Hand-over from the visit to the laser users, for the design office.

They need an air-cooled recirculating liquid chiller: a closed cabinet that stands beside a laser, pumps water of a set temperature through it and gives the heat to the room. We expect to sell 1,500 a year.

What it has to do:
- Take 2.7 kW out of water at 20 °C with the room at 25 °C, and keep running in rooms up to 35 °C.
- Set the water anywhere from 8 to 35 °C and hold it within 0.2 K, at any load from none to full.
- Deliver 11 l/min at 3.5 bar. The laser's valves may shut at any moment, and its plumbing must never see more than 8 bar.
- Run on water or a glycol mix. The laser's circuit is copper and stainless steel, so no aluminium or plain steel may touch the liquid.
- Hold at least 7 l of water, with the level readable from the front.

Where it fits:
- The floor space is 550 mm wide and 950 mm deep, under a shelf at 1,100 mm. There is 300 mm free at both sides and behind.
- The laser's two hoses end in 1/2 NPT male threads and come to the rear.
- Supply is a 230 V, 50 Hz, single-phase socket, fused at 16 A.
- It is rolled between rooms and must then stay put. The lift limits it to 135 kg dry.

Use and care:
- Operators have no tools. They top up the water and clean or change filters while the unit runs.
- No 12 mm finger may reach a fan or a live part, even with the air filter out.

On our side: we are a sheet-metal and refrigeration shop. Our fin press takes fins up to 250 mm high, and there is no money for a larger one.

## Design

**What the laser asks of the water**

I start with the water, because it sizes the rest. At 12.5 l/min, 3 kW warms it by 3,000 / (0.208 × 4,190) = 3.4 K, a mild rise for a laser. The pressure is the awkward part. 3.5 bar is 36 m of head, and a single centrifugal wheel at 2,850 rpm needs a rim speed of about √(2 × 9.81 × 36) = 27 m/s. That is a wheel of 178 mm to move a fifth of a litre a second, most of its power lost in churning. A vane pump suits this duty.

Mine has a graphite liner 25 long, whose bore swings between radii of 20.65 and 17.35. It displaces π(20.65² − 17.35²) × 25 = 9.8 cm³ a turn, or 14 l/min at 1,425 rpm. I allow 1.5 l/min of slip at 4.1 bar, which leaves 12.5. The hydraulic power is only 85 W, and against a shut outlet 14 l/min × 6.9 bar = 161 W, so a 250 W motor has margin.

A vane pump against a shut valve raises pressure until something gives, so a relief valve sits behind it. Its spring, about 3.5 N/mm and pressed in by 6.5, gives 23 N on an 8 mm throat: 4.6 bar. It spills into the return ahead of the evaporator, not straight into the pump's suction. The evaporator therefore keeps its flow when the laser shuts. Whether that keeps it free of ice at 8 °C is to be tested.

**Holding 0.2 K with a compressor**

The obvious control is to switch the compressor on and off. At half load, with a three-minute rest, 7 l of water drift by 1,350 × 180 / (7 × 4,190) = 8 K. Keeping that inside a 0.4 K band would take about 145 l. So the compressor runs all the time, and two solenoid valves are pulsed in turn. One shuts off the liquid refrigerant, the other lets hot gas into the evaporator's inlet. Net cooling can then fall to none. The price is that the unit draws nearly full power at no load.

The evaporator is a brazed stack of 18 pressed plates, 0.4 mm stainless steel 316, each 119 × 289. That is 0.62 m² of sheet. With refrigerant at 8 °C and water leaving at 20 °C, it needs only about 360 W/m²K.

The condenser gives off roughly 5 kW with the compressor's work included, which warms 1,500 m³/h of air by 10 K. The coil's face is 378 × 406, so the air meets it at 2.7 m/s. A fin of that height is beyond our press, so I stack two fins of 203. The tubes are copper hairpins, expanded into the fins. The high side is rated at 38 bar, with a pressure switch at 28 and a safety valve at 34. A hairpin's legs are weakest in their belled mouths: 3.8 × 9.6 / (2 × 0.65) = 28 MPa, where annealed copper is allowed about 33 at 100 °C.

**Two floors in one cabinet**

Could everything stand on one floor? Compressor foot, tank and pump motor side by side take 234 + 166 + 143 = 543 of the 550, before any panel or gap. In line, the grille, coil, fan, compressor, valves, evaporator and rear fittings already take 844. A tank turned crosswise makes that 1,010, against 950. Height is what I have left, so I build two floors.

Below, from front to rear, are coil, fan, compressor, valves and evaporator. Above are tank, pump and electrical box. The tank stands on a stand, so that its outlet lies 108 above the pump's axis and the suction stays flooded. The fan's air leaves the lower floor through 118 louvres on each side and 864 holes of 8 mm at the rear, which uses the free space around the unit.

A floor pan and a deck, both of 2 mm galvanised steel, are riveted to front and rear panels of 1.5 mm. The panels' side returns are the corner posts. The deck first rests on tabs lanced from these posts, so the rivets needn't hold its weight during assembly. The covers are 1.2 mm steel, each one side and half the top.

The compressor weighs 31 kg and stands on rubber grommets, on a flanged plate that spans the pan. Its suction and discharge lines have long legs at right angles to take up its rocking. With water the unit weighs about 129 kg. On an uneven floor two diagonal castors may carry it all, 65 kg each. The model's castors are rated at 70 kg, which is too close, so stronger ones must replace them. The front pair swivels and has brakes.

**What the operator touches**

The return water enters a funnel in the tank's neck and falls through a filter bag, which lifts out once the cap is unscrewed. If the bag clogs, the water goes over a weir into the tank. A sight tube shows the level in a slot of the front panel. The grille's four ball studs pull out of spring catches, and the foam filter comes with it. What is then exposed is the coil, with fins 3.15 apart, and not the fan.

**Making 1,500 a year**

The cabinet's sheet parts are punched or laser-cut and folded, with no dedicated blanking dies. Bezels, grille, cap and funnel need threads, ribs, bosses or a weir that sheet can't give, so they are injection moulded, with draft. The tank is a hollow body of HDPE, which I rotomould. That process gives no exact thread, so bosses and feet are moulded apart and spin-welded on. The pump body is cast brass, drafted from its parting line and machined at bores and ports.

Pipes are copper, most of them brazed at both ends, and the bent 5/8 ones share a radius of 24. Everything wet is copper, brass, stainless steel, graphite, ceramic or polymer. I buy compressor, fan, pump motor, castors, refrigerant valves, tees, sensors and switchgear.

**Order of assembly**

The pan gets its nuts, studs, compressor plate and castors, then the finished condenser and the compressor. The evaporator comes in on the lower rear panel. The refrigerant lines are brazed and tested while everything is still open from above, and the front frame follows. The deck is fitted out on the bench, lowered onto its tabs, joined to the spill pipe and riveted. Upper panels, hoses, bezels, covers, bag, cap and grille close the unit.

**Check against the brief**

- Size: met. 490 of 550 wide over the cover screws, 845 deep from grille to relief cap and no more than 950 with the rear bow still to come, 991 of 1,100 high at the control pod.
- Dry mass: met, 120 of 135 kg, which leaves 15 for the bow and stronger castors.
- Cooling: to be tested. I estimate 3.05 kW at the stated point.
- Room at 35 °C, water from 8 to 35 °C, and 0.2 K: to be tested. Plain water at 8 °C is the tightest case, because the evaporator then works close to freezing. A sensor stops the compressor when the suction gas falls under −1 °C. The boiling refrigerant is colder than that gas by the superheat, so the trip point has yet to be worked out from the expansion valve's setting.
- 11 l/min at 3.5 bar: 12.5 at 4.1 bar by displacement less slip; the slip is to be tested.
- At most 8 bar: I estimate 6.9 with the outlet shut and the adjuster screwed home; to be tested. The surge of a valve that shuts suddenly isn't in this figure, and the outlet's check valve keeps it from the relief valve. It must be worked out from the laser's closing times and hose lengths; if it passes 8 bar, a surge damper must go in after the check valve.
- Water held: met, about 9 l against the 7 asked, up to the sight tube's upper elbow, readable from the front. The low-level switch trips once nearly 6 of them are gone.
- Wetted materials and 1/2 NPT ports at the rear: met.
- Supply: met while running. 7.5 A compressor, 2.4 A pump, 0.6 A fan and 0.2 A control make about 11 A. Whether the 16 A fuse rides through the compressor's starting surge is to be tested.
- Filters and filling without tools, while running: met for filling, changing the bag and washing the foam on its grille; missed for replacing worn foam, which two screws hold. Thumb screws must replace them before release. Under the shelf only 110 remain above the cap, so the soft bag is folded on its way out, and water goes in by a hose.
- Finger: met. Vent holes are 8 mm, and the coil shields the fan.
- Fin press: met, at 203 of 250 mm.
- Staying put: met, with two braked castors.
- Rolling: not shown. At 65 of their 70 kg, the castors have little to spare on an uneven floor, and that supposes an even share, without the water outside the tank, the bow or the jolt of a door sill. Castors of a higher rating must replace them before release.

The weak spots are my own trade-offs. The refrigerant lines are brazed throughout, so changing a valve in them means recovering the charge and brazing anew. The evaporator lies lower than the main drain and has its own plug, which must also come out before frost. The drain coupling and relief valve stand out almost 80 behind the panel, where a careless push can hit them. A knock could jam the relief valve shut or break it open under pressure, so before release the rear panel must get a steel bow that stands out farther than both and takes the blow, within the 950 − 845 = 105 of depth that are left. The model doesn't yet have this bow, the thumb screws for the foam or the stronger castors.

design.py (build123d, millimetres) builds the pieces and their assembly, and ends with product, the parts list, where each made piece names the folder of its shop programs. Its other words: bodies: what moves as one, the first standing still; joins: how the copies of a body hold; joints: a tree, each at 0 in the pose drawn; holds_by: the pair that keeps a setting, or hand, or load; stops: copies that meet at the end of a range; followers: pushed along until they touch; springs: their two ends; cables: drawn only; order: each copy with the way it comes from, and how far; show: about six seconds of the product at work; comes_out: pulls right out; pushed: stays until it is moved on; in_place: wound, tied or threaded where it sits; carries: the load of its use; yearly: how many are made in a year; spec: the ratings, loads, sizes and flows of such a product; drives: what moves each axis; tools: tool points with their payload; harnesses: wires and cables with their ends, holds and runs, cut to length. Part 1 of 6:

FILE: design.py
"""Recirculating liquid chiller, air-cooled, 3.5 kW class.

x runs from the front to the rear, from the covers' front edge; the control pod is on the -y side.
Panels, mouldings and pipes share that datum; every other piece has its own origin.
"""
import math
from itertools import groupby

from build123d import *
from build123d.topology.shape_core import SkipClean


UP, DOWN, FORE, AFT, LEFT, RIGHT = (0, 0, 1), (0, 0, -1), (-1, 0, 0), (1, 0, 0), (0, 1, 0), (0, -1, 0)
CUT, KEEP = Mode.SUBTRACT, Mode.INTERSECT

# Cabinet
LENGTH, HALF, TOP, SKIRT = 724, 242, 980, 75
COVER_T, PANEL_T, PAN_T = 1.2, 1.5, 2
POST = HALF - COVER_T
RAIL = POST - PANEL_T
REAR_IN = LENGTH - PANEL_T
FLOOR, PAN_RIM, DECK, DECK_RIM, WAIST = 80, 110, 530, 490, 519
PAN_UNDER, LEDGE, LANCE_W, LANCE_L = FLOOR - PAN_T, 446, 24, 7
FRONT_LEDGE, REAR_LEDGES = (31, LEDGE), [(698, z) for z in (LEDGE, 153)]
BEADS, BEAD_Y, BEAD_W, BEAD_R, BEAD_H = [(28, 248), (332, 698)], 15, 44, 8, 2.5
COLLAR_H, RIVET_HOLE, RIVET_HEAD, CLINCH_HOLE = 1.3, 4.1, 7.5, {3: 4.2, 4: 5.4, 6: 8.7}
FRONT_X, BROW, CORNER_R, SEAM = -16, 907, 60, 0.2
TOP_X, TOP_RAIL, RAIL_END, RAIL_LIP = 62, 959.5, 88, 14
LIP_X, RAIL_CLIP_Y = 92, -205
GUTTER, GUTTER_NOSE = (100, 675), (70, 14)  # the left cover's flange runs on over the rail, from this x and so deep
COVER_PADS = (265, 545)
FRONT_SCREWS = [(20, z) for z in (181, 410, 536, 882)]
REAR_SCREWS = [(710, z) for z in (181, 410, 536, 889)]
TOP_SCREW = (713, 16)
FRAME_RIVETS = [(x, z) for x in (20, 52) for z in (97, 474)]
PANEL_RIVETS = [(x, 500) for x in (20, 52, 106)]
LOWER_RIVETS = [(x, z) for x in (673, 705) for z in (97, 474)]
UPPER_RIVETS = [(x, 500) for x in (673, 705)]
RIVETS = FRAME_RIVETS + PANEL_RIVETS + LOWER_RIVETS + UPPER_RIVETS
TAB_RIVET = (117, 225)
DECK_WINDOWS = [((235, -163), (80, 114)), ((652, -180), (128, 104))]  # middle and size, under the pump and round the riser
DECK_SLOT, DECK_SPARES = ((129, -190), (14, 8)), [(312, -199), (334, -199)]
DECK_TIE_HOLES = [(140, -56), (140, -66), (545, -126), (536, -170), (357, -229)]
DECK_ARCH = [(64, LEDGE), (660, LEDGE), (618, DECK_RIM), (105, DECK_RIM)]
FRONT_POST, REAR_POST, POST_KNEES = (46, 73), (678, 652), (112, 138, 424, 450)  # x of the waist and of the gussets; z of their corners
FRONT_GUSSET, REAR_GUSSET, PANEL_RETURN = [(31, 640), (97, DECK - 4)], [(REAR_POST[1], WAIST - 1), (696, 555)], 135
REAR_PLAN = [(REAR_POST[1], -POST), (LENGTH, -POST), (LENGTH, POST), (REAR_POST[1], POST)]
INTAKE_Z, INTAKE_H = 295, 390
VENT_HOLE, SQUARE_PITCH, STAGGERED_PITCH = 8, (10, 10), (10, 8.7)
SCREEN_AT, SCREEN_HOLES, SCREEN_WINDOW, SCREEN_SIZE = (-62, 694), (18, 24), (180, 240), (208, 256)
SCREEN_FIXINGS = [(y, z) for y in (-97, 97) for z in (-112, 112)]
SCREEN_SCREWS = [(SCREEN_AT[0] + y, SCREEN_AT[1] + z) for y, z in SCREEN_FIXINGS]
TOP_VENT, TOP_VENT_HOLES = (125, 948), (12, 4)
LOWER_VENT, LOWER_VENT_HOLES = (65, 295), (24, 36)

# Louvres: first x, top z, count in each row
LOUVRE_L, LOUVRE_W, LOUVRE_H, LOUVRE_PITCH, LOUVRE_ROW = 47, 11.6, 5, 13.45, 53.5
RIGHT_LOUVRES = [(409, 953, (17, 17)), (517, 799, (12,) * 4), (78, 686, (25,)), (384, 444, (18,) + (20,) * 5)]
LEFT_LOUVRES = [(409, 953, (5, 5)), (541, 799, (10,) * 4), *RIGHT_LOUVRES[2:]]

# Bezels, pod and grille
WALL, BEZEL_TOP, BEZEL_NOSE, CHEEK = 2.5, 983, -20, 240.5
BEZEL_SPLIT, BEZEL_STEP, BEZEL_DIP = -62, 57, 884
POD_SPAN, FILL_WEB, POD_WEB = (-237, BEZEL_SPLIT - 0.5), (60, 62.4, 59.5), (76, 76.5, 56)
DRAFT = 0.75
LEAN = math.tan(math.radians(DRAFT))
FILL_X, FILL_Y, COLLAR_R, COLLAR_TOP, COLLAR_DRAFT = 57, 149, 70, 985, 8
CAP_D, CAP_SEAT, CAP_THREAD, CAP_PITCH = 118, 983.5, 92, 3
SPOUT_D, SPOUT_L = CAP_THREAD + 2 * WALL, 14  # the cap screws into the bezel's spout
TANK_PLAY, SPOUT_FOAM = 5, 6.5  # the spout dips into the funnel's cup with this room every way, for the tank's scatter and growth
FILL_SPAN, FILL_RIBS, POD_RIBS = (BEZEL_SPLIT, 68), (-58, -20, 20, 60), (-95, -135, -175, -228)
FILL_SCREWS, POD_SCREWS, BEZEL_SCREW_X = (-34, 11), (-76, -215), 81  # the fill bezel's second screw stands beside the tank's arm
SLOT_W, SLOT_FOOT, SLOT_DEPTH = 48, 714, 13
POD_SLOPE, POD_W, POD_H, DIAL_V = 41, 170, 80, 11
POD = Plane((-28, -154, 938.5), (0, -1, 0), (-math.sin(math.radians(POD_SLOPE)), 0, math.cos(math.radians(POD_SLOPE))))
WINDOW_AT, WINDOW, PANE_T = (0, 55), (63, 19), 2
POWER_KEY, MODE_KEY, ARROW_R = (-75, 67), (27, 27), 16
KEYS = [POWER_KEY, MODE_KEY, *[(0, DIAL_V + k * ARROW_R) for k in (-1, 0, 1)]]
POD_BOSSES, POD_BOARD, BOARD_T, OVERLAY_T = [(u, v) for u in (-60, 60) for v in (14, 66)], 11.2, 1.6, 0.5
POD_PORT = (0, 38)
BADGE_AT, BADGE = (FRONT_X, -161, 866), (100, 35)
GRILLE_SIDE, GRILLE_NOSE, SLAT_DEPTH, SLAT_T = -23, -41, 16, 4.5
GRILLE_HALF, GRILLE_Z, GRILLE_WALL, GRILLE_RIB, GRILLE_OPEN = HALF - 2, (PAN_UNDER, WAIST - 0.5), 3, 88, 222
SLAT_ZS = [89.5 + 42.2 * k for k in range(11)]
BOW_R = (GRILLE_HALF ** 2 + (GRILLE_SIDE - GRILLE_NOSE) ** 2) / (2 * (GRILLE_SIDE - GRILLE_NOSE))
BOW_AXIS = Axis((GRILLE_NOSE + BOW_R, 0, 0), (0, 0, 1))
FILTER_T, FILTER_Z, FILTER_SCREWS, STUD_ZS = 6, (85, 513.5), (96.5, 504.5), (152, 448)
BALL_STUDS = [(y, z) for y in (-228, 228) for z in STUD_ZS]
FILTER_HALF, FILTER_NOTCH = 239, (225, 12)  # along the bow; a notch for each stud

# Castors
CASTOR_Y, FRONT_CASTOR, REAR_CASTOR, SWIVEL = 200, 50, 677, 20
WHEEL_D, WHEEL_W, TRAIL, CASTOR_T = 54, 20, 20, 2.5
CASTOR_HOLES = [(x, y) for x in (-27, 27) for y in (-12, 12)]
CASTOR_BOLTS = [(x + u, s * CASTOR_Y + v) for x in (FRONT_CASTOR, REAR_CASTOR) for s in (-1, 1) for u, v in CASTOR_HOLES]

# Condenser and fan
TUBE_D, TUBE_WALL, TUBE_PITCH, BEND_D = 9.52, 0.75, 25.4, 7.94
ROW_PITCH, ROWS, LEVELS = TUBE_PITCH * math.cos(math.radians(30)), 5, 16
COIL_X, COIL_Z, COIL_HALF, TUBE_END, TUBE_LAP, HAIRPIN_OUT = 4, 91, 189, 199, 8, 4
EXPANDED, BELL, BELL_DEPTH = (9.85, 8.41), (10.9, 9.6), 6  # outside and bore of a hairpin's leg once it is laced, and of its mouth
FIN_T, FIN_EDGE, FINS, FIN_STACKS = 0.15, 8, 30, 4
FIN_SIZE, FIN_HOLE = ((ROWS - 1) * ROW_PITCH + 2 * FIN_EDGE, LEVELS / 2 * TUBE_PITCH), 9.8  # the tubes slide in with 0.28 of play
FIN_PITCH = 2 * COIL_HALF / (FINS * FIN_STACKS)
SHROUD_X, SHROUD_TOP, SHROUD_T, SHROUD_LIP, SHROUD_FOOT = 200, 499, 1.5, 17, 22
COIL_STANDOFF = (7.1, 8)  # diameter and length
COIL_SOLE = PAN_UNDER + COIL_STANDOFF[1]
SHROUD_FEET = [(x, 202) for x in (115, 163)]
COIL_SCREWS = [(x, s * y) for x, y in SHROUD_FEET for s in (-1, 1)]
SHROUD_SCREWS = [(180, z) for z in (120, 250, 456)]
FAN_FOOT, FAN_STUDS, SPARE_STUDS = 42, [(231, -162), (231, 162)], [(290, -153), (275, -88)]
FAN_Z, FAN_D, FAN_GAP, RING_DEPTH, GUARD_R, GUARD_DEPTH, GUARD_FOOT = 288, 330, 3, 20, 178, 90, 144
RING_D, FAN_HUB_R, FAN_SCREW_R, BLADES = FAN_D + 2 * (FAN_GAP + SHROUD_T), 46, 39, 5
FAN_NOSE, FAN_BACK = 8, 14  # of hub and motor; drawn back by 30, the fan is out of its ring and passes the compressor sideways
FAN_AT = (SHROUD_X, 0, FAN_Z)
GUARD_RINGS = [(GUARD_R, 14 + 8.5 * k) for k in range(9)] + [(GUARD_R - 8 - 12 * k, GUARD_DEPTH) for k in range(10)]  # radius and depth
GUARD_SCREWS = [(a * GUARD_FOOT, FAN_Z + b * GUARD_FOOT) for a in (-1, 1) for b in (-1, 1)]

# Compressor, evaporator and refrigerant valves
COMP_X, COMP_Y, COMP_Z, COMP_FEET, COMP_BASE = 460, -10, FLOOR + PAN_T, 190.5, (230, 234, 19)
COMP_SEAM, COMP_H, COMP_WALL = 178, 350, 3
COMP_PLATE, PLATE_FLANGE, PLATE_STUDS = (246, 464), 22, [(COMP_X + a * 93, b * 220) for a in (-1, 1) for b in (-1, 1)]
GROMMET_H, SLEEVE_H = 27, 29  # the washer stands clear over the grommet's head, and only stops the foot in transport
COMP_STUDS = [(COMP_X + a * COMP_FEET / 2, COMP_Y + b * COMP_FEET / 2) for a in (-1, 1) for b in (-1, 1)]
DISCHARGE_AT, SUCTION_AT, PROCESS_AT = (COMP_X, 135, 230), (510, 135, 236), (550, -80, 370)
COMP_BOX, COMP_BOX_W = (-122, 230), 84  # the terminal box faces the fan, so it comes wired and shut
COMP_SOCKET = (18, 12)  # width and height of the socket on its top, where a hand plugs the harness in
COMP_LEADS = (COMP_X + COMP_BOX[0] + 16, COMP_Y - 15, COMP_Z + COMP_BOX[1] + COMP_BOX_W / 2 + COMP_SOCKET[1])
EVAP_X, EVAP_Y, EVAP_Z, EVAP_W, EVAP_H, EVAP_R = 708, -159, 254.5, 119, 289, 22
PLATE_T, PLATE_PITCH, PLATES, EVAP_COVER = 0.4, 2.4, 18, 2.5
PLATE_RIM, PLATE_BEND, PORT_RING, PORT_LAND = 7, 1.2, 20.5, 17  # the last two are radii, of a raised port's foot and top
CHEVRONS, CHEVRON_PITCH, CHEVRON_ANGLE, CHEVRON_W, CHEVRON_FIRST, CHEVRON_SPAN, CHEVRON_END = 21, 14, 25, 9.5, -147.5, (5, 53), 138
PORT_U, PORT_V, PORT_D, STUB_END, SOCKET = 36, 121.5, 20, 640, 12
EVAP_PORTS = [(a * PORT_U, b * PORT_V) for a in (-1, 1) for b in (-1, 1)]
EVAP_SPACERS = [(0, -80), (0, 80)]
EVAP_FRONT, EVAP_GAP = EVAP_X - PLATES * PLATE_PITCH - EVAP_COVER, REAR_IN - EVAP_X - EVAP_COVER
WATER_Y, GAS_Y, LOW_PORT, HIGH_PORT = EVAP_Y - PORT_U, EVAP_Y + PORT_U, EVAP_Z - PORT_V, EVAP_Z + PORT_V
JACKET_T, JACKET_DEPTH, JACKET_PLAY, SLEEVE_D = 6, 51, 1.2, 36
LOW_DRAIN, LOW_DRAIN_D, LOW_DRAIN_L = (EVAP_X + EVAP_COVER, WATER_Y, LOW_PORT), 20, 18
VALVE_X, LIQUID_Z, LOW_RUN = 612, 272, 116
DRIER_Y, SOLENOID_Y = 95, -35
DRIER_D, SADDLE_T, SADDLE_HOLES, BRACKET_X, BRACKET_W = 58, 1.5, (-41, 41), 662, 44
SHELF_Z, BRACKET_STUDS = LIQUID_Z - DRIER_D / 2, [(BRACKET_X + 16, DRIER_Y + y) for y in (-13, 13)]
PAN_STUDS = PLATE_STUDS + FAN_STUDS + BRACKET_STUDS + SPARE_STUDS
RECEIVER_X, RECEIVER_Y, RECEIVER_D, RECEIVER_H, RECEIVER_IN, RECEIVER_STUB = 674, 5, 76, 222, 235, 56
SAFETY_SEAT, SAFETY_THREAD = RECEIVER_H + 10, 10  # the safety valve's boss on the receiver
PIPE_D, SMALL_D, THIN_D, DISCHARGE_D = 15.88, 9.52, 6.35, 12
SEAT = {THIN_D: 6.4, BEND_D: 8, SMALL_D: 9.6, DISCHARGE_D: 12.1, PIPE_D: 16}  # solder sockets
TEE_SEAT, TEE_PITCH, DISCHARGE_PITCH = 9, 46, 40  # a tube's end from the middle of its tee; from tee to tee in the 5/8 lines and in the discharge line
LOOP_X, LOOP_Y, LOOP_Z, DISCHARGE_Y = 390, 170, (125, 383), 227  # the discharge line's loop takes up vibration
LIQUID_Y, HOT_GAS_Y, SUCTION_RUN = 224, 190, 440
VALVE_SCREWS = [(VALVE_X, SOLENOID_Y + y) for y in (-10, 10)]

# Tank
TANK_X, TANK_HALF, TANK_Z, TANK_STEP, TANK_WALL = (12, 338), 83, (690, 918), (140, 895), 4
TANK_R, TANK_GROOVES = 6, (155, 247)
NECK_D, NECK_TOP, FUNNEL_FOOT = 106, 962, 909.5
SKIRT_D, SKIRT_H, SKIRT_FOAM, LID_GAP, LID_FOAM = 90, 8, 6, 2, 3  # both foams are squeezed by a third
ARM_X, ARM_END, ARM_Z, ARM_R = (46, 112), 20, (908, 953), 24
LID_X, LID_HOLE, FLOAT_X, FLOAT_HEAD, OUTLET_Z = 218, 120, 311, 7, 714
RETURN_AT, PLUG_AT = (89, 43, ARM_Z[0]), (76, ARM_END, sum(ARM_Z) / 2)
SIGHT_X, SIGHT_Z, SIGHT_HOLE = 2, (705, 879), 10
STAND_X, STAND_Y, STAND_TOP = (17, 298), (60, 212), 687
STAND_WINDOW, STAND_FLANGE, STAND_NOTCH = (76, 246, 110), 14, (56, 60)
TANK_FEET = [(x, FILL_Y + y) for x in (80, 270) for y in (-50, 50)]
STAND_SCREWS = [(x, y) for x in (60, 255) for y in (STAND_Y[0] + 13, STAND_Y[1] - 13)]
LEG_SCREWS = [(x, STAND_TOP - 13) for x in (40, 160, 240)]

# Pump and plumbing
PUMP_X, PUMP_Y, SHAFT_HEIGHT = 200, -152, 76.2  # NEMA 48
PUMP_Z = DECK + SHAFT_HEIGHT
HEAD_D, HEAD_L, PUMP_L, LEG_X, LEG_Y, LEG_L = 70, 64, 108, 40, 28, 68
LINER_D, LINER_BORE, LINER_X, LINER_L, ECCENTRIC, PUMP_PLATE = 50, 38, 25, 25, 1.65, 10  # 9.8 cm3 a turn, 14 l/min, of which 1.5 may slip back at 4.1 bar
DWELL, PUMP_PLAY = 30, 0.02  # the liner's bore is concentric with the rotor for so many degrees to each side of top and bottom
VANE_T, SHAFT_D, BEARING_X = 3, 12, 85
MOTOR_X, MOTOR_D, MOTOR_MID = PUMP_X + PUMP_L, 143, 106
MOTOR_HOLES = [(MOTOR_MID + a * 69.9 / 2, b * 108 / 2) for a in (-1, 1) for b in (-1, 1)]  # NEMA 48
MOTOR_STUDS = [(MOTOR_X + x, PUMP_Y + y) for x, y in MOTOR_HOLES]
NPT_HALF, NPT_DRILL, NPT_QUARTER, BULKHEAD = (21.3, 1.814), 18.3, (13.7, 1.411), (27, 1.5)
G_HALF, G_QUARTER, G_EIGHTH = (20.96, 1.814), (13.16, 1.337), (9.73, 0.907)  # ISO 228, on tank, pump and valves, made up with sealant
COUPLING_THREAD = (47.8, 2.309)  # G1 1/2
ENGAGE, RUN_Z, HOSE_D, SMALL_HOSE_D = 13, 478, 23, 16
SUCTION_HOLE, RETURN_HOLE, GROMMET_HOLE = (427, 183), (290, 7), 52
RISER_X, RISER_Y, MANIFOLD_Z, BRANCH_Z, WELL_Z, WELL_Y, SUPPLY_X = 680, -187, (507, 607), 557, 532, -218, 605
OUTLET_PORT, INLET_PORT, DRAIN_PORT = (-195, 923), (-125, 893), (-214, 438)
DRAIN_TAP = -21  # y of the drain's tee in the pump's inlet pipe
AUX_PORT, AUX_THREAD, AUX_IN, AUX_OUT = (DRAIN_TAP + TEE_PITCH, 490), (20, 1.5), 10, 12
HANGER_POST, HANGER_ARM, CLIP_RISE, CLIP_T, CLIP_BAND, CUSHION = 40, 18, 10, 1.4, 0.5, 1.2
RETURN_LEAN, PROBE_L, TRANSDUCER_L = 18, 52, 54
PROBE_DIP, PROBE_SOCKET, CROSS_D, RELIEF_NECK = 45, 9, 12, (24, 1.5)
RELIEF_SEAT, RELIEF_SPILL, RELIEF_SPRING, RELIEF_END, RELIEF_LIFT = 19, 26, (43, 66), 91, 5
SPRING_D, SPRING_WIRE, SPRING_COILS, SPRING_FREE = 12, 1.4, 8, 29.5  # opens at 4.6 bar over the return and passes all the flow at 6.1

# Electrics
BOX_X, BOX_STEP, BOX_Y, BOX_END, BOX_Z = 480, (513, 115), 50, 228, (542, 800)
BOX_FEET, BOX_SCREWS = [(493, 155), (493, 200)], [(61, 570), (61, 772)]
STAY_X, STAY_Z, STAY_STEP, STAY_FOOT, SPARE_MOUNT = 702, (656, 755), (711, 678), 20, (711, BOX_Y + PANEL_T, 762)
BOARD_AT, BOARD_SIZE, STANDOFF = (645, 710), (118, 112), 8
BOARD_HOLES = [(a * 46, b * 28) for a in (-1, 1) for b in (-1, 1)]
BOARD_SPOTS = [(BOARD_AT[0] + x, BOARD_AT[1] + z) for x, z in BOARD_HOLES]
DISPLAY_PORT, SENSOR_PORT, SUPPLY_PORT, SPARE_PORT = (606, 755), (680, 665), (599, 710), (595, 774)
VALVE_PORT, REFILL_PORT = (635, 673), (633, 757)
MOTOR_PORT, LINK_PORT, COMPRESSOR_PORT = (603, 616), (637, 640), (680, 620)
MOTOR_OPENING, LINK_OPENING, COMPRESSOR_OPENING, SOCKET_OUT, SOCKET_IN, PLUG_END = (24, 20), (16, 24), (24, 24), 10, 14, 32
BOX_OPENINGS = [(SPARE_PORT, (21, 13)), (SPARE_PORT, (34, 6)), (DISPLAY_PORT, (34, 17)), (SENSOR_PORT, (42, 17)), (VALVE_PORT, (13, 15)),
                (MOTOR_PORT, MOTOR_OPENING), (LINK_PORT, LINK_OPENING), (COMPRESSOR_PORT, COMPRESSOR_OPENING)]
MOTOR_PLUG = (18.4, 13, 14)  # Mega-Fit 2x3
OPTION_AT, OPTION_WAY = (608, 120, 808), Vector(-1, 0, 2).normalized()
RAIL_Y, RAIL_L, RAIL_ZS, RAIL_SCREWS = 173, 102, (735, 615), (-42, 42)
RAIL_SPOTS = [(RAIL_Y + y, z) for z in RAIL_ZS for y in RAIL_SCREWS]
# On the rails: rail, place along it, width, height, depth, clamps in a row
RAIL_UNITS = {"Contactor": (0, 22, 45, 78, 86, 3), "Power supply": (0, -24, 40, 90, 100, 4),
              "Terminal block": (1, -25, 48, 56, 48, 6), "Pump relay": (1, 10, 18, 80, 66, 2), "Branch breaker": (1, 41, 18, 80, 66, 2)}
SHOULDER, ENTRY, COIL_ENTRY, COIL_PITCH = 0.7, 0.55, 0.85, 8  # the first three are shares of a unit's depth
# Capacitors: place, diameter, height, tabs on each pole
CAPACITORS = {"Run capacitor": ((694, 208), 50, 105, 3), "Start capacitor": ((641, 212), 46, 86, 1), "Fan capacitor": ((652, 166), 30, 58, 2)}
CAPACITOR_SPOTS, TAB_PITCH = [at for at, *_ in CAPACITORS.values()], 9
START_RELAY, START_CASE, START_SCREW = (606, 170), (42, 32, 34), (606, 194)
START_TABS = {"1": (14, 8), "2": (14, -8), "5a": (-14, 8), "5b": (-14, -8)}  # the contact lies between 1 and 2, the coil between 2 and 5
EARTH_STUDS, MAINS_EARTH, BLOCK_EARTH, RING_T = [(616, 586), (642, 586)], (690, 150), (690, 125), 0.8
BOND_EARTH, BOX_EARTH, PANEL_EARTH = (665, 98), (665, 582), (98, 590)  # on the deck, in the box and on the rear panel
DECK_EARTHS = [MAINS_EARTH, BLOCK_EARTH, BOND_EARTH]
BREAKER_AT, BREAKER_OPENING, BREAKER_DEPTH, BREAKER_TABS = (170, 750), (30, 44), 48, (14, 26)
INLET_AT, INLET_OPENING, INLET_DEPTH, INLET_PINS = (170, 680), (36, 28), 26, [(-6.5, 4), (6.5, 4), (0, -4)]
MOTOR_LEADS, FAN_LEADS = (213, 47, -31), (0, 30, GUARD_DEPTH + 8.5)
SENSOR_RUN = [(650, -100, LEFT), (600, -22, (-2, 3, 0)), (540, 75, (-1, 1, 0)), (460, 115, (-2, 1, 0)), (390, 165, (-1, 2, 0))]  # under the deck
# Tie mounts: foot, the way that it stands, and the way that its bundle runs
DECK_MOUNTS = {
    "grey 1": ((616, -42, DECK), UP, (-1, -3, 0)), "grey 2": ((565, -165, DECK), UP, RIGHT), "grey 3": ((555, -220, DECK), UP, (-1, -1, 0)),
    **{f"grey {4 + k}": ((x, -229, DECK), UP, FORE) for k, x in enumerate((471, 378, 285, 192, 88))},
    "pump 1": ((563, -25, DECK), UP, RIGHT), "pump 2": ((563, -95, DECK), UP, RIGHT), "conduit 1": ((686, -96, DECK), UP, RIGHT), "sensors 1": ((668, -96, DECK), UP, RIGHT),
    "supply": ((590, 140, DECK), UP, FORE), "earth": ((590, 125, DECK), UP, FORE),
    "conduit 2": ((550, -115, DECK - PAN_T), DOWN, (-2, 1, 0)), "conduit 3": ((410, -50, DECK - PAN_T), DOWN, (-3, 1, 0)),
    **{f"sensors {2 + k}": ((x, y, DECK - PAN_T), DOWN, way) for k, (x, y, way) in enumerate(SENSOR_RUN)},
}
BOX_MOUNTS = {
    "trunk 1": ((556, BOX_Y + PANEL_T, 755), LEFT, DOWN), "trunk 2": ((BOX_STEP[0] + PANEL_T, 76, 671), AFT, DOWN), "trunk 3": ((556, BOX_Y + PANEL_T, 602), LEFT, (1, 0, -1)),
    "level 1": ((BOX_STEP[0], 84, 745), FORE, LEFT), "level 2": ((BOX_X, 160, 789), FORE, (0, 1, 2)),
}


# ---------------------------------------------------------------- planes and common features

def side(y):
    """Sketches in (x, z); extrudes toward -y."""
    return Plane((0, y, 0), AFT, RIGHT)


def across(x):
    """Sketches in (y, z); extrudes toward +x."""
    return Plane((x, 0, 0), LEFT, AFT)


def level(z):
    return Plane.XY.offset(z)


def put(at, way=UP, x=None):
    """The place of a piece whose z axis points that way."""
    return Location(Plane(at, x or (LEFT if abs(Vector(way).X) > 0.9 else AFT), way))


def block(xs, ys, zs, mode=Mode.ADD):
    with Locations((min(xs), min(ys), min(zs))):
        Box(*(abs(b - a) for a, b in (xs, ys, zs)), align=Align.MIN, mode=mode)


def rod(start, end, d, mode=Mode.ADD):
    way = Vector(end) - Vector(start)
    with Locations(Plane(start, z_dir=way)):
        Cylinder(d / 2, way.length, align=(Align.CENTER, Align.CENTER, Align.MIN), mode=mode)


def rounds(plane, spots, d, depth, mode=Mode.ADD, taper=0):
    """Bosses, or with CUT holes, at the spots of a plane."""
    with BuildSketch(plane) as circles:
        with Locations(*spots):
            Circle(d / 2)
    extrude(circles.sketch, abs(depth), dir=plane.z_dir * math.copysign(1, depth), taper=taper, mode=mode)


def pad(plane, at, size, r, depth, mode=Mode.ADD):
    """A pad, or with CUT a window, with round corners."""
    with BuildSketch(plane) as shape:
        with Locations(at):
            RectangleRounded(*size, r)
    extrude(shape.sketch, depth, mode=mode)


def prism(plane, points, depth, mode=Mode.ADD):
    with BuildSketch(plane) as shape:
        Polygon(*points, align=None)
    extrude(shape.sketch, depth, dir=plane.z_dir, mode=mode)


def hexagon(plane, flats, depth):
    with BuildSketch(plane) as shape:
        RegularPolygon(flats / 2, 6, major_radius=False)
    extrude(shape.sketch, depth)


def turned(points, mode=Mode.ADD, axis=Axis.Z):
    """Revolves an outline of (radius, length) about z or x."""
    with BuildSketch(Plane.XZ) as shape:
        Polygon(*(points if axis == Axis.Z else [p[::-1] for p in points]), align=None)
    revolve(shape.sketch, axis, mode=mode)


def round_body(line, mode=Mode.ADD, axis=Axis.Z):
    """All that lies between a line of (radius, length) and the axis; with CUT, a bore."""
    turned([(0, line[0][1]), *line, (0, line[-1][1])], mode, axis)


def drilled(d, start, end, mode=CUT):
    """A blind hole along z that ends in a drill's point."""
    point = math.copysign(d / 2 * math.tan(math.radians(20)), end - start)
    turned([(0, start), (d / 2, start), (d / 2, end), (0, end + point)], mode)


def core(size):
    """The tapping drill for a thread of (diameter, pitch)."""
    return round(size[0] - size[1], 1)


def ring(outside, bore, z0, z1, mode=Mode.ADD, axis=Axis.Z):
    turned([(bore / 2, z0), (outside / 2, z0), (outside / 2, z1), (bore / 2, z1)], mode, axis)


def folded(plane, points, t, depth, r=None):
    """Sheet of thickness t that lies left of a line of points, with bends of inside radius r."""
    line = [Vector(p) for p in points]
    ways = [(b - a).normalized() for a, b in zip(line, line[1:])]
    lefts = [Vector(-w.Y, w.X) for w in ways]
    back = [p + (a + b) * (t / (1 + a.dot(b))) for p, a, b in zip(line, [lefts[0], *lefts], [*lefts, lefts[-1]])]
    with BuildSketch(plane) as section:
        Polygon(*line, *back[::-1], align=None)
        for k in range(1, len(line) - 1):
            inner, outer = (back[k], line[k]) if ways[k - 1].cross(ways[k]).Z > 0 else (line[k], back[k])
            fillet(section.vertices().sort_by_distance(inner)[0], r or t)
            fillet(section.vertices().sort_by_distance(outer)[0], (r or t) + t)
    extrude(section.sketch, depth, dir=plane.z_dir)


def collars(plane, spots, d, t):
    """Drawn and tapped collars; the plane is the sheet's outer face and points into it."""
    rounds(plane, spots, d + t, t + COLLAR_H)
    rounds(plane, spots, d, t + COLLAR_H, CUT)


def piped(points, d, wall, r):
    """A tube along a line of points, with bends of radius r."""
    with BuildLine() as path:
        FilletPolyline(*points, radius=r) if len(points) > 2 else Line(*points)
    with BuildSketch(Plane(points[0], z_dir=Vector(points[1]) - Vector(points[0]))) as section:
        Circle(d / 2)
        if wall:
            Circle(d / 2 - wall, mode=CUT)
    sweep(section.sketch, path.wire())


def shifted(point, x=0, y=0, z=0):
    return (point[0] + x, point[1] + y, point[2] + z)


# ---------------------------------------------------------------- frame

def post_holes(rivets, screws):
    """Countersunk rivet holes and M5 collars in both side returns."""
    with BuildPart(mode=Mode.PRIVATE) as countersink:
        turned([(0, 0), (RIVET_HEAD / 2, 0), (RIVET_HOLE / 2, -1), (RIVET_HOLE / 2, -PANEL_T), (0, -PANEL_T)])
    with Locations(*[put((x, s * POST, z), (0, s, 0)) for x, z in rivets for s in (-1, 1)]):
        add(countersink.part, mode=CUT)
    collars(side(POST), screws, 5, PANEL_T)
    collars(Plane((0, -POST, 0), AFT, LEFT), [(x, -z) for x, z in screws], 5, PANEL_T)


def ledges(x, z):
    """A tab lanced inward from both side returns."""
    xs, root = (x - LANCE_W / 2, x + LANCE_W / 2), PANEL_T / 2
    for s in (-1, 1):
        block(xs, (s * RAIL, s * POST), (z, z - root + LANCE_L), CUT)
        block(xs, (s * POST, s * (POST - root - LANCE_L)), (z - PANEL_T, z))


def post_outline(post, root):
    """Cuts a lower panel's side returns back between their gussets, and clear of the panel above as far as the root."""
    waist, gusset = post
    prism(side(HALF), list(zip((gusset, waist, waist, gusset), POST_KNEES)), 2 * HALF, CUT)
    block((root, gusset), (-HALF, HALF), (DECK_RIM - 1, WAIST), CUT)


def mount_holes(mounts):
    for foot, way, _ in mounts.values():
        rod(foot, Vector(foot) - Vector(way) * PAN_T, 4.5, CUT)


def make_floor_pan():
    x0, x1, relief = PANEL_T, REAR_IN, 2 * PAN_T + 0.5
    with BuildPart() as pan:
        folded(across(x0 + relief), [(-RAIL, PAN_RIM), (-RAIL, PAN_UNDER), (RAIL, PAN_UNDER), (RAIL, PAN_RIM)], PAN_T, x1 - x0 - 2 * relief)
        folded(side(RAIL - relief), [(x0, PAN_RIM - 14), (x0, PAN_UNDER), (x1, PAN_UNDER), (x1, PAN_RIM - 14)], PAN_T, 2 * (RAIL - relief))
        rounds(side(HALF), [p for p in RIVETS if p[1] < PAN_RIM], RIVET_HOLE, 2 * HALF, CUT)
        rounds(level(PAN_UNDER), CASTOR_BOLTS, CLINCH_HOLE[6], PAN_T, CUT)
        rounds(level(PAN_UNDER), COIL_SCREWS, COIL_STANDOFF[0], PAN_T, CUT)
        rounds(level(PAN_UNDER), PAN_STUDS, M5[0], PAN_T, CUT)
        rounds(level(PAN_UNDER), [(RECEIVER_X, RECEIVER_Y)], 9, PAN_T, CUT)
        rounds(level(PAN_UNDER), [tuple(foot.position)[:2] for foot in LINE_POSTS[1:]] + VALVE_SCREWS, 4.5, PAN_T, CUT)
    return pan.part


def make_deck():
    x0, x1, relief, under = 3, REAR_IN, 2 * PAN_T + 0.5, level(DECK - PAN_T)
    with BuildPart() as deck:
        folded(across(x0 + relief), [(RAIL, LEDGE), (RAIL, DECK), (-RAIL, DECK), (-RAIL, LEDGE)], PAN_T, x1 - x0 - 2 * relief)
        prism(side(HALF), DECK_ARCH, 2 * HALF, CUT)
        folded(side(RAIL - relief), [(x1, DECK - 20), (x1, DECK), (x0, DECK), (x0, DECK - 20)], PAN_T, 2 * (RAIL - relief))
        # Stiffening beads
        for z, mode in ((DECK, Mode.ADD), (DECK - PAN_T, CUT)):
            with BuildSketch(level(z)):
                for start, end in BEADS:
                    with Locations(((start + end) / 2, BEAD_Y)):
                        RectangleRounded(end - start, BEAD_W, BEAD_R)
            extrude(amount=BEAD_H, taper=45, mode=mode)
        # Ways for pipes, hoses and cables
        for window in DECK_WINDOWS:
            pad(under, *window, 2, PAN_T, CUT)
        rounds(under, [SUCTION_HOLE, RETURN_HOLE], GROMMET_HOLE, PAN_T, CUT)
        pad(under, *DECK_SLOT, 1, PAN_T, CUT)
        # Fastenings
        rounds(side(HALF), [p for p in RIVETS if p[1] > PAN_RIM], RIVET_HOLE, 2 * HALF, CUT)
        rounds(under, [(TAB_RIVET[0], s * TAB_RIVET[1]) for s in (-1, 1)], RIVET_HOLE, PAN_T, CUT)
        rounds(under, MOTOR_STUDS, 8, PAN_T, CUT)
        rounds(under, CAPACITOR_SPOTS + DECK_SPARES, 9, PAN_T, CUT)
        rounds(under, STAND_SCREWS + HANGER_SCREWS + BOX_FEET + DECK_TIE_HOLES, 4.5, PAN_T, CUT)
        rounds(under, [START_SCREW], CLINCH_HOLE[4], PAN_T, CUT)
        rounds(under, DECK_EARTHS, 5, PAN_T, CUT)
        mount_holes(DECK_MOUNTS)
    return deck.part


def make_front_frame():
    with BuildPart() as frame:
        folded(level(PAN_UNDER), [(FRONT_POST[1], POST), (0, POST), (0, -POST), (FRONT_POST[1], -POST)], PANEL_T, WAIST - 1 - PAN_UNDER)
        post_outline(FRONT_POST, 10)
        pad(across(0), (0, INTAKE_Z), (2 * COIL_HALF, INTAKE_H), 6, PANEL_T, CUT)
        rounds(across(0), BALL_STUDS, 10, PANEL_T, CUT)
        ledges(*FRONT_LEDGE)
        post_holes(FRAME_RIVETS, FRONT_SCREWS[:2])
    return frame.part


def make_front_panel():
    flat, rail_end, knee = POST - 5, FILL_Y - 79, BROW + 5
    with BuildPart() as panel:
        # Face and side returns with their gussets
        folded(level(DECK_RIM), [(PANEL_RETURN, POST), (FRONT_X, POST), (FRONT_X, -POST), (PANEL_RETURN, -POST)], PANEL_T, BROW - DECK_RIM, r=3)
        prism(side(HALF), [(PANEL_RETURN, DECK - 4), (PANEL_RETURN, BROW), (FRONT_GUSSET[0][0], BROW), *FRONT_GUSSET], 2 * HALF, CUT)
        block((FRONT_X, 11), (-HALF, HALF), (DECK_RIM, WAIST), CUT)
        block((FRONT_X, 0), (-flat, flat), (WAIST, WAIST + 4), CUT)
        for s in (-1, 1):
            tab = [(s * POST, DECK - 6), (s * POST, DECK + PANEL_T), (s * (POST - 25), DECK + PANEL_T)]
            folded(across(99), tab[::s], PANEL_T, 36)
        # Bottom lip, and the top rail that carries the bezels
        line = [(RAIL_END, TOP_RAIL), (FRONT_X + TOP_RAIL - knee, TOP_RAIL), (FRONT_X, knee), (FRONT_X, WAIST), (2, WAIST)]
        folded(side(flat - PANEL_T), line, PANEL_T, 2 * (flat - PANEL_T))
        block((FRONT_X, 90), (rail_end, HALF), (BROW, TOP), CUT)
        folded(side(BEZEL_SPLIT), [(LIP_X, TOP_RAIL - RAIL_LIP), (LIP_X, TOP_RAIL), (BEZEL_SCREW_X, TOP_RAIL)], PANEL_T, flat - PANEL_T + BEZEL_SPLIT)  # a lip, short of the tank's plug
        pad(Plane((FRONT_X, POD.origin.Y, knee), RIGHT, (-1, 0, 1)), (0, 43), (50, 30), 3, -PANEL_T, CUT)  # way for the display cable
        # Level slot with two wings
        block((FRONT_X, 0), (FILL_Y - SLOT_W / 2 - PANEL_T, FILL_Y + SLOT_W / 2 + PANEL_T), (SLOT_FOOT - PANEL_T, BROW), CUT)
        for s in (-1, 1):
            edge = FILL_Y + s * SLOT_W / 2
            wing = [(FRONT_X, edge + s * 6), (FRONT_X, edge), (FRONT_X + SLOT_DEPTH, edge - s * SLOT_DEPTH)]
            folded(level(SLOT_FOOT), wing[::s], PANEL_T, BROW - SLOT_FOOT)
        post_holes(PANEL_RIVETS, FRONT_SCREWS[2:])
        with Locations(*[(TAB_RIVET[0], s * TAB_RIVET[1], DECK + PANEL_T) for s in (-1, 1)]):
            CounterSinkHole(RIVET_HOLE / 2, RIVET_HEAD / 2, PANEL_T, 119)
        collars(Plane((0, 0, TOP_RAIL), AFT, DOWN), [(BEZEL_SCREW_X, -y) for y in FILL_SCREWS + POD_SCREWS], 4, PANEL_T)
    return panel.part


def staggered_vents(plane, at, count, depth):
    (pitch, rise), (columns, rows) = STAGGERED_PITCH, count
    with Locations(plane), Locations(at), GridLocations(pitch, 2 * rise, columns, rows // 2), Locations((pitch / 4, -rise / 2), (-pitch / 4, rise / 2)):
        Hole(VENT_HOLE / 2, depth)


def make_lower_rear_panel():
    with BuildPart() as panel:
        folded(level(PAN_UNDER), REAR_PLAN, PANEL_T, WAIST - 1 - PAN_UNDER)
        post_outline(REAR_POST, LENGTH - 10)
        for x, z in REAR_LEDGES:
            ledges(x, z)
        post_holes(LOWER_RIVETS, REAR_SCREWS[:2])
        rounds(across(REAR_IN), [DRAIN_PORT], BULKHEAD[0] + 0.5, PANEL_T, CUT)
        rounds(across(REAR_IN), [AUX_PORT], AUX_THREAD[0] + 0.5, PANEL_T, CUT)
        rounds(across(REAR_IN), [(EVAP_Y + u, EVAP_Z + v) for u, v in EVAP_SPACERS], 5.5, PANEL_T, CUT)
        rounds(across(REAR_IN), [LOW_DRAIN[1:]], LOW_DRAIN_D + 2, PANEL_T, CUT)
        staggered_vents(across(REAR_IN), LOWER_VENT, LOWER_VENT_HOLES, PANEL_T)
    return panel.part


def make_upper_rear_panel():
    roof, flat, face = TOP - COVER_T, POST - 5, across(REAR_IN)
    with BuildPart() as panel:
        folded(level(DECK_RIM), REAR_PLAN, PANEL_T, roof - 4 - DECK_RIM)
        prism(side(HALF), [*REAR_GUSSET, *[(x, TOP) for x, _ in REAR_GUSSET[::-1]]], 2 * HALF, CUT)
        block((LENGTH - 11, LENGTH), (-HALF, HALF), (DECK_RIM, WAIST), CUT)
        folded(side(flat), [(LENGTH, roof - 10), (LENGTH, roof), (LENGTH - 22, roof)], PANEL_T, 2 * flat)
        post_holes(UPPER_RIVETS, REAR_SCREWS[2:])
        collars(Plane((0, 0, roof), AFT, DOWN), [(TOP_SCREW[0], s * TOP_SCREW[1]) for s in (-1, 1)], 5, PANEL_T)
        pad(face, SCREEN_AT, SCREEN_WINDOW, 2, PANEL_T, CUT)
        collars(Plane((LENGTH, 0, 0), LEFT, FORE), [(y, -z) for y, z in SCREEN_SCREWS], 4, PANEL_T)
        with BuildSketch(face), Locations(TOP_VENT), GridLocations(*SQUARE_PITCH, *TOP_VENT_HOLES):
            Rectangle(VENT_HOLE, VENT_HOLE)
        extrude(amount=PANEL_T, mode=CUT)
        rounds(face, [OUTLET_PORT, INLET_PORT], BULKHEAD[0] + 0.5, PANEL_T, CUT)
        with BuildSketch(face), Locations((RISER_Y, WAIST)):  # the notch drops over the relief valve's neck
            SlotCenterToCenter(2 * (BRANCH_Z - WAIST), RELIEF_NECK[0] + 0.5, rotation=90)
        extrude(amount=PANEL_T, mode=CUT)
        rounds(face, BOX_SCREWS, 4.5, PANEL_T, CUT)
        rounds(face, [PANEL_EARTH], 5, PANEL_T, CUT)
        pad(face, BREAKER_AT, BREAKER_OPENING, 1, PANEL_T, CUT)
        pad(face, INLET_AT, INLET_OPENING, 1, PANEL_T, CUT)
    return panel.part


def make_access_screen():
    vents = [spot * Wire.make_rect(VENT_HOLE, VENT_HOLE) for spot in GridLocations(*SQUARE_PITCH, *SCREEN_HOLES)]
    outline = RectangleRounded(*SCREEN_SIZE, 4).wire()
    with BuildPart() as screen:
        extrude(Face(outline, vents), COVER_T, dir=UP, clean=False)
        rounds(Plane.XY, SCREEN_FIXINGS, 4.5, COVER_T, CUT)
    return screen.part


# ---------------------------------------------------------------- covers

def louvre_spots(groups):
    """The middle of each louvre's cut edge, as (x, z)."""
    return [(x + k * LOUVRE_PITCH, top - LOUVRE_L / 2 - row * LOUVRE_ROW) for x, top, rows in groups for row, count in enumerate(rows) for k in range(count)]


def cover(s, groups, hook, nose=GUTTER[0]):
    """One side and half the top; s is the sign of its y, hook the flange on the centre line, and nose the x where that begins."""
    bend = 2 + COVER_T + SEAM
    with BuildPart() as hood:
        prism(level(-LOUVRE_L / 2), [(0, 0), (LOUVRE_W, 0), (0, -s * LOUVRE_H)], LOUVRE_L)
        ridge = LOUVRE_L / 2 - LOUVRE_H
        prism(across(0), [(0, -LOUVRE_L / 2), (0, LOUVRE_L / 2), (-s * LOUVRE_H, ridge), (-s * LOUVRE_H, -ridge)], LOUVRE_W, KEEP)
    with BuildPart() as sheet:
        folded(across(0), [(s * HALF, SKIRT), (s * HALF, TOP), (s * SEAM, TOP), *hook][::s], COVER_T, LENGTH, r=2)
        # The centre flange stops short of both ends, with relief slits
        for cut, flat in (((0, nose), (0, nose - COVER_T)), ((GUTTER[1], LENGTH), (GUTTER[1] + COVER_T, LENGTH))):
            block(cut, (-s * 20, s * bend), (TOP - 30, TOP), CUT)
            block(flat, (s * SEAM, s * bend), (TOP - COVER_T, TOP))
        block((0, GUTTER[0]), (-s * 20, s * bend), (TOP - 30, TOP - GUTTER_NOSE[1]), CUT)
        # Round corner under the bezel
        with BuildSketch(side(HALF)):
            with Locations((0, BROW - 2)):
                Rectangle(TOP_X, TOP - BROW + 2, align=Align.MIN)
            with Locations((CORNER_R, BROW - 2)):
                Circle(CORNER_R, mode=CUT)
                Rectangle(CORNER_R, CORNER_R, align=Align.MIN, mode=CUT)
        extrude(amount=2 * HALF, mode=CUT)
        if s > 0:
            rounds(level(TOP), [(FILL_X, FILL_Y)], 2 * COLLAR_R + 3, -COVER_T, CUT)
        rounds(side(HALF), FRONT_SCREWS + REAR_SCREWS, 6, 2 * HALF, CUT)
        rounds(level(TOP), [(TOP_SCREW[0], s * TOP_SCREW[1])], 6, -COVER_T, CUT)
        # Louvres, pressed inward
        for y, mode in ((POST, Mode.ADD), (HALF, CUT)):
            with Locations(*[(x, s * y, z) for x, z in louvre_spots(groups)]):
                add(hood.part, mode=mode, clean=False)
    return sheet.part


def make_right_cover():
    return cover(-1, RIGHT_LOUVRES, [(-SEAM, TOP - 20)])

def make_left_cover():
    return cover(1, LEFT_LOUVRES, [(SEAM, TOP - 23), (-10, TOP - 23)], GUTTER_NOSE[0])


def make_cover_pad():
    with BuildPart() as tape:
        Box(68, 2 * SEAM, 11)
    return tape.part


def make_rail_clip():
    """A spare clip on the top rail's lip, for the cable of an option."""
    with BuildPart() as clip:
        folded(side(8), [(0, 0), (0, -14), (10, -14), (10, -4)], 1, 16, r=3.5)
    return clip.part


def make_badge():
    with BuildPart() as badge:
        pad(Plane.XY, (0, 0), BADGE, 4, PANE_T)
    return badge.part


# ---------------------------------------------------------------- bezels and control pod

def bezel_section(y, nose, top, inset=0):
    foot = 875 - inset
    with BuildSketch(side(y)) as section:
        with BuildLine():
            arc = EllipticalCenterArc((FILL_X, BROW), FILL_X - nose - inset, top - BROW - inset, start_angle=90, arc_size=90)
            Polyline(arc @ 1, (nose + inset - (BROW - foot) * LEAN, foot), (TOP_X, foot), (TOP_X, top - inset), arc @ 0)
        make_face()
    return section.sketch


def drafted_end(y, s, pull):
    """Cuts away what lies beyond y on side s, with draft along the pull."""
    split(bisect_by=Plane((FRONT_X, y, BROW), z_dir=Vector(0, -s, 0) - Vector(pull) * LEAN))


def bezel_rim(s):
    """Adds the rim over the cover's corner, and trims the bezel to that corner and to the panel."""
    gap, centre = 0.3, (CORNER_R, BROW - 2)
    with BuildSketch(side(s * HALF)) as rim:
        with Locations(centre):
            Circle(CORNER_R + 3)
        with Locations((TOP_X - 3, BROW)):
            Rectangle(3, BEZEL_TOP - BROW, align=Align.MIN)
        with Locations((TOP_X, BROW)):
            Rectangle(100, 100, align=(Align.MAX, Align.MIN), mode=KEEP)
    extrude(rim.sketch, s * 3.5)
    block((FRONT_X - gap, 150), (-HALF, HALF), (860, BROW + gap), CUT)
    rounds(side(HALF), [centre], 2 * (CORNER_R + gap), 2 * HALF, CUT)


def bezel_flange(span, web, screws, ribs, rib_root):
    """The ribbed flange that lies on the top rail; web is the x of its wall: front and rear of the foot, and front of the head."""
    (toe, heel, head), sole, under = web, TOP_RAIL + WALL, BEZEL_TOP - WALL / 2
    prism(side(span[1]), [(toe, TOP_RAIL), (RAIL_END, TOP_RAIL), (RAIL_END, sole), (heel, sole), (TOP_X, TOP - 1.5), (TOP_X, under), (head, under)], span[1] - span[0])
    for y in ribs:
        with BuildPart() as rib:
            prism(side(y + 0.9), [(heel - 1, sole), (RAIL_END, sole), (RAIL_END - 2, TOP - 5), (74, TOP - COVER_T), (TOP_X - 1, TOP - COVER_T)], 1.8)
            draft(rib.faces().filter_by(Axis.Y), rib_root, DRAFT)
        add(rib.part)
    with BuildSketch(level(TOP_RAIL)) as slots:
        with Locations(*[(BEZEL_SCREW_X + 10, y) for y in screws]):
            SlotCenterToCenter(20, 4.5)
    extrude(slots.sketch, WALL, mode=CUT)


def fill_body(inset):
    """The fill bezel's outside, or with inset its hollow: a plain length, a swelling and the collar."""
    swell, height = [(BEZEL_STEP + inset, BEZEL_NOSE - 1.5), (FILL_Y, BEZEL_NOSE - 6), (HALF, BEZEL_NOSE - 1.5)], 60
    collar = COLLAR_R - inset * 0.85
    with BuildPart() as body:
        loft([bezel_section(y, nose, BEZEL_TOP + 1, inset) for y, nose in swell])
        drafted_end(CHEEK - inset, 1, UP)
        extrude(bezel_section(BEZEL_STEP + 5, BEZEL_NOSE, BEZEL_TOP, inset), BEZEL_STEP + 5 - BEZEL_SPLIT, dir=RIGHT)
        with Locations((FILL_X, FILL_Y, COLLAR_TOP - inset - height / 2)):
            Cone(collar + height * math.tan(math.radians(COLLAR_DRAFT)), collar, height)
    return body.part


def make_fill_bezel():
    fill = [(FILL_X, FILL_Y)]
    with BuildPart() as bezel:
        add(fill_body(0))
        add(fill_body(WALL), mode=CUT)
        block((TOP_X, 150), (0, HALF), (860, TOP - 4), CUT)
        fillet(bezel.edges().filter_by(GeomType.CIRCLE).group_by(Axis.Z)[-1], 0.5)
        # Seat of the cap, and the threaded spout under it
        rounds(level(CAP_SEAT), fill, CAP_D + 1.5 + 2 * WALL, -WALL, taper=2)
        rounds(level(COLLAR_TOP), fill, CAP_D + 1.5, CAP_SEAT - COLLAR_TOP, CUT, taper=2)
        rounds(level(CAP_SEAT - SPOUT_L), fill, SPOUT_D, SPOUT_L - WALL, taper=-DRAFT)
        with Locations((FILL_X, FILL_Y, CAP_SEAT)):
            CounterSinkHole(CAP_THREAD / 2, CAP_THREAD / 2 + 0.8, SPOUT_L, 90)
        # The lower edge dips over the level slot
        with BuildSketch(across(-40)):
            with BuildLine():
                dip = ThreePointArc((BEZEL_STEP, 893), (FILL_Y, BEZEL_DIP), (HALF, 893))
                Polyline(dip @ 1, (HALF, 860), (BEZEL_SPLIT, 860), (BEZEL_SPLIT, BROW), (BEZEL_STEP, BROW), dip @ 0)
            make_face()
        extrude(amount=60, dir=AFT, mode=CUT)
        bezel_rim(1)
        drafted_end(HALF, 1, UP)
        bezel_flange(FILL_SPAN, FILL_WEB, FILL_SCREWS, FILL_RIBS, level(TOP_RAIL + WALL))
    return bezel.part


def pod_face(inset, past=0):
    with BuildSketch() as face:
        with Locations((past / 2, POD_H / 2)):
            RectangleRounded(POD_W + past - 2 * inset, POD_H - 2 * inset, max(3 - inset, 1))
        with Locations((0, DIAL_V)):
            Circle(24.5 - inset)
    return face.sketch


def control_body(inset):
    """The control bezel's outside, or with inset its hollow; pod and bezel share one cheek."""
    with BuildPart() as body:
        extrude(bezel_section(POD_SPAN[1], BEZEL_NOSE, BEZEL_TOP, inset), HALF + POD_SPAN[1], dir=RIGHT)
        extrude(POD.offset(-inset) * pod_face(inset, 10), 33, dir=-POD.z_dir, taper=-1)
        drafted_end(inset - CHEEK, -1, POD.z_dir)
    return body.part


def make_control_bezel():
    with BuildPart() as bezel:
        add(control_body(0))
        add(control_body(WALL), mode=CUT)
        block((-50, 0), (-HALF, 0), (860, BROW), CUT)
        bezel_rim(-1)
        bezel_flange(POD_SPAN, POD_WEB, POD_SCREWS, POD_RIBS, Plane((POD_WEB[0], 0, TOP_RAIL), z_dir=POD.y_dir))
        rounds(POD.offset(-POD_BOARD), POD_BOSSES, 6, POD_BOARD - WALL, taper=-1)
        rounds(POD.offset(-POD_BOARD), POD_BOSSES, 2.3, POD_BOARD - WALL, CUT)
        pad(POD, WINDOW_AT, (WINDOW[0] + 4.4, WINDOW[1] + 4.4), 1.5, -WALL, CUT)
        rounds(POD, KEYS, 9, -1.1, CUT)
        rounds(POD, KEYS, 3.6, -WALL, CUT)
    return bezel.part


def dial_outline(grow):
    with BuildSketch() as outline:
        with Locations((0, DIAL_V)):
            Circle(22 + grow)
        with Locations(MODE_KEY):
            Circle(7.5 + grow)
        SlotCenterPoint((MODE_KEY[0] / 2, (MODE_KEY[1] + DIAL_V) / 2), MODE_KEY, 6 + 2 * grow)
    return outline.sketch


def make_overlay():
    with BuildPart() as overlay:
        with BuildSketch():
            with Locations((0, POD_H / 2)):
                RectangleRounded(POD_W - 3, POD_H - 3, 2)
            add(dial_outline(0.2), mode=CUT)
            with Locations(WINDOW_AT):
                RectangleRounded(*WINDOW, 1.5, mode=CUT)
            with Locations(POWER_KEY):
                Circle(6.2, mode=CUT)
        extrude(amount=OVERLAY_T)
    return overlay.part


def key_stems(spots):
    """Barbed stems that pull through the pod and press the board's switches"""
    rounds(Plane.XY, spots, 3, -WALL)
    rounds(level(-WALL), spots, 4.8, -1.5, taper=30)


def make_dial_key():
    with BuildPart() as key:
        extrude(dial_outline(0), 1)
        with BuildSketch(level(1)):
            with Locations((0, DIAL_V)):
                Circle(20.5)
                Circle(11.5, mode=CUT)
            Polygon((-19, DIAL_V - 25), (19, DIAL_V - 25), (1, DIAL_V), (19, DIAL_V + 25), (-19, DIAL_V + 25), (-1, DIAL_V), align=None, mode=KEEP)
            with Locations((0, DIAL_V)):
                Circle(8)
            with Locations(MODE_KEY):
                Circle(6)
        extrude(amount=0.7)
        key_stems(KEYS[1:])
    return key.part


def make_power_key():
    with BuildPart() as key:
        turned([(0, 0), (6, 0), (6, 1), (4.5, 1), (4, 1.7), (0, 1.7)])
        key_stems([(0, 0)])
    return key.part


def make_display_window():
    with BuildPart() as pane:
        pad(Plane.XY, (0, 0), (WINDOW[0] + 4, WINDOW[1] + 4), 1.5, PANE_T)
    return pane.part


def make_display_board():
    with BuildPart() as board:
        extrude(pod_face(4), BOARD_T)
        rounds(Plane.XY, POD_BOSSES, 3.2, BOARD_T, CUT)
    return board.part


def make_fill_cap():
    r, depth = CAP_D / 2, 21
    with BuildPart() as cap:
        with BuildSketch(Plane.XZ):
            with BuildLine():
                crown = TangentArc((41, 4), (r - 0.5, 2), tangent=(1, 0))
                Polyline(crown @ 1, (r - 1.5 * LEAN, 1.5), (r, 0), (CAP_THREAD / 2, 0), (CAP_THREAD / 2, 1 - SPOUT_L), (CAP_THREAD / 2 - 1, -SPOUT_L),
                         (CAP_THREAD / 2 - 3, -SPOUT_L), (CAP_THREAD / 2 - 3.3, 1.5), (0, 1.5), (0, 4), crown @ 0)
            make_face()
        revolve()
        # Two finger pockets leave the grip bar between them
        for wall, z, mode in ((2, 1.5, Mode.ADD), (0, 4, CUT)):
            with BuildSketch(level(z)) as pockets:
                Circle(39.5 + wall)
                Rectangle(24 - 2 * wall, CAP_D, mode=CUT)
                fillet(pockets.vertices(), 4 + wall)
            extrude(amount=depth, dir=DOWN, taper=6, mode=mode)
        fillet(cap.edges().filter_by_position(Axis.Z, 3.9 - depth, 4.1 - depth), 1.5)
        rounds(level(0), [(0, 0)], 1.2, 4, CUT)  # vent
    return cap.part


def make_spout_seal():
    """It slides in the funnel's cup, and keeps dust and splashes on their own sides."""
    with BuildPart() as seal:
        ring(SPOUT_D + 2 * SPOUT_FOAM, SPOUT_D - 1, 0.5 - SPOUT_L, -WALL)
    return seal.part
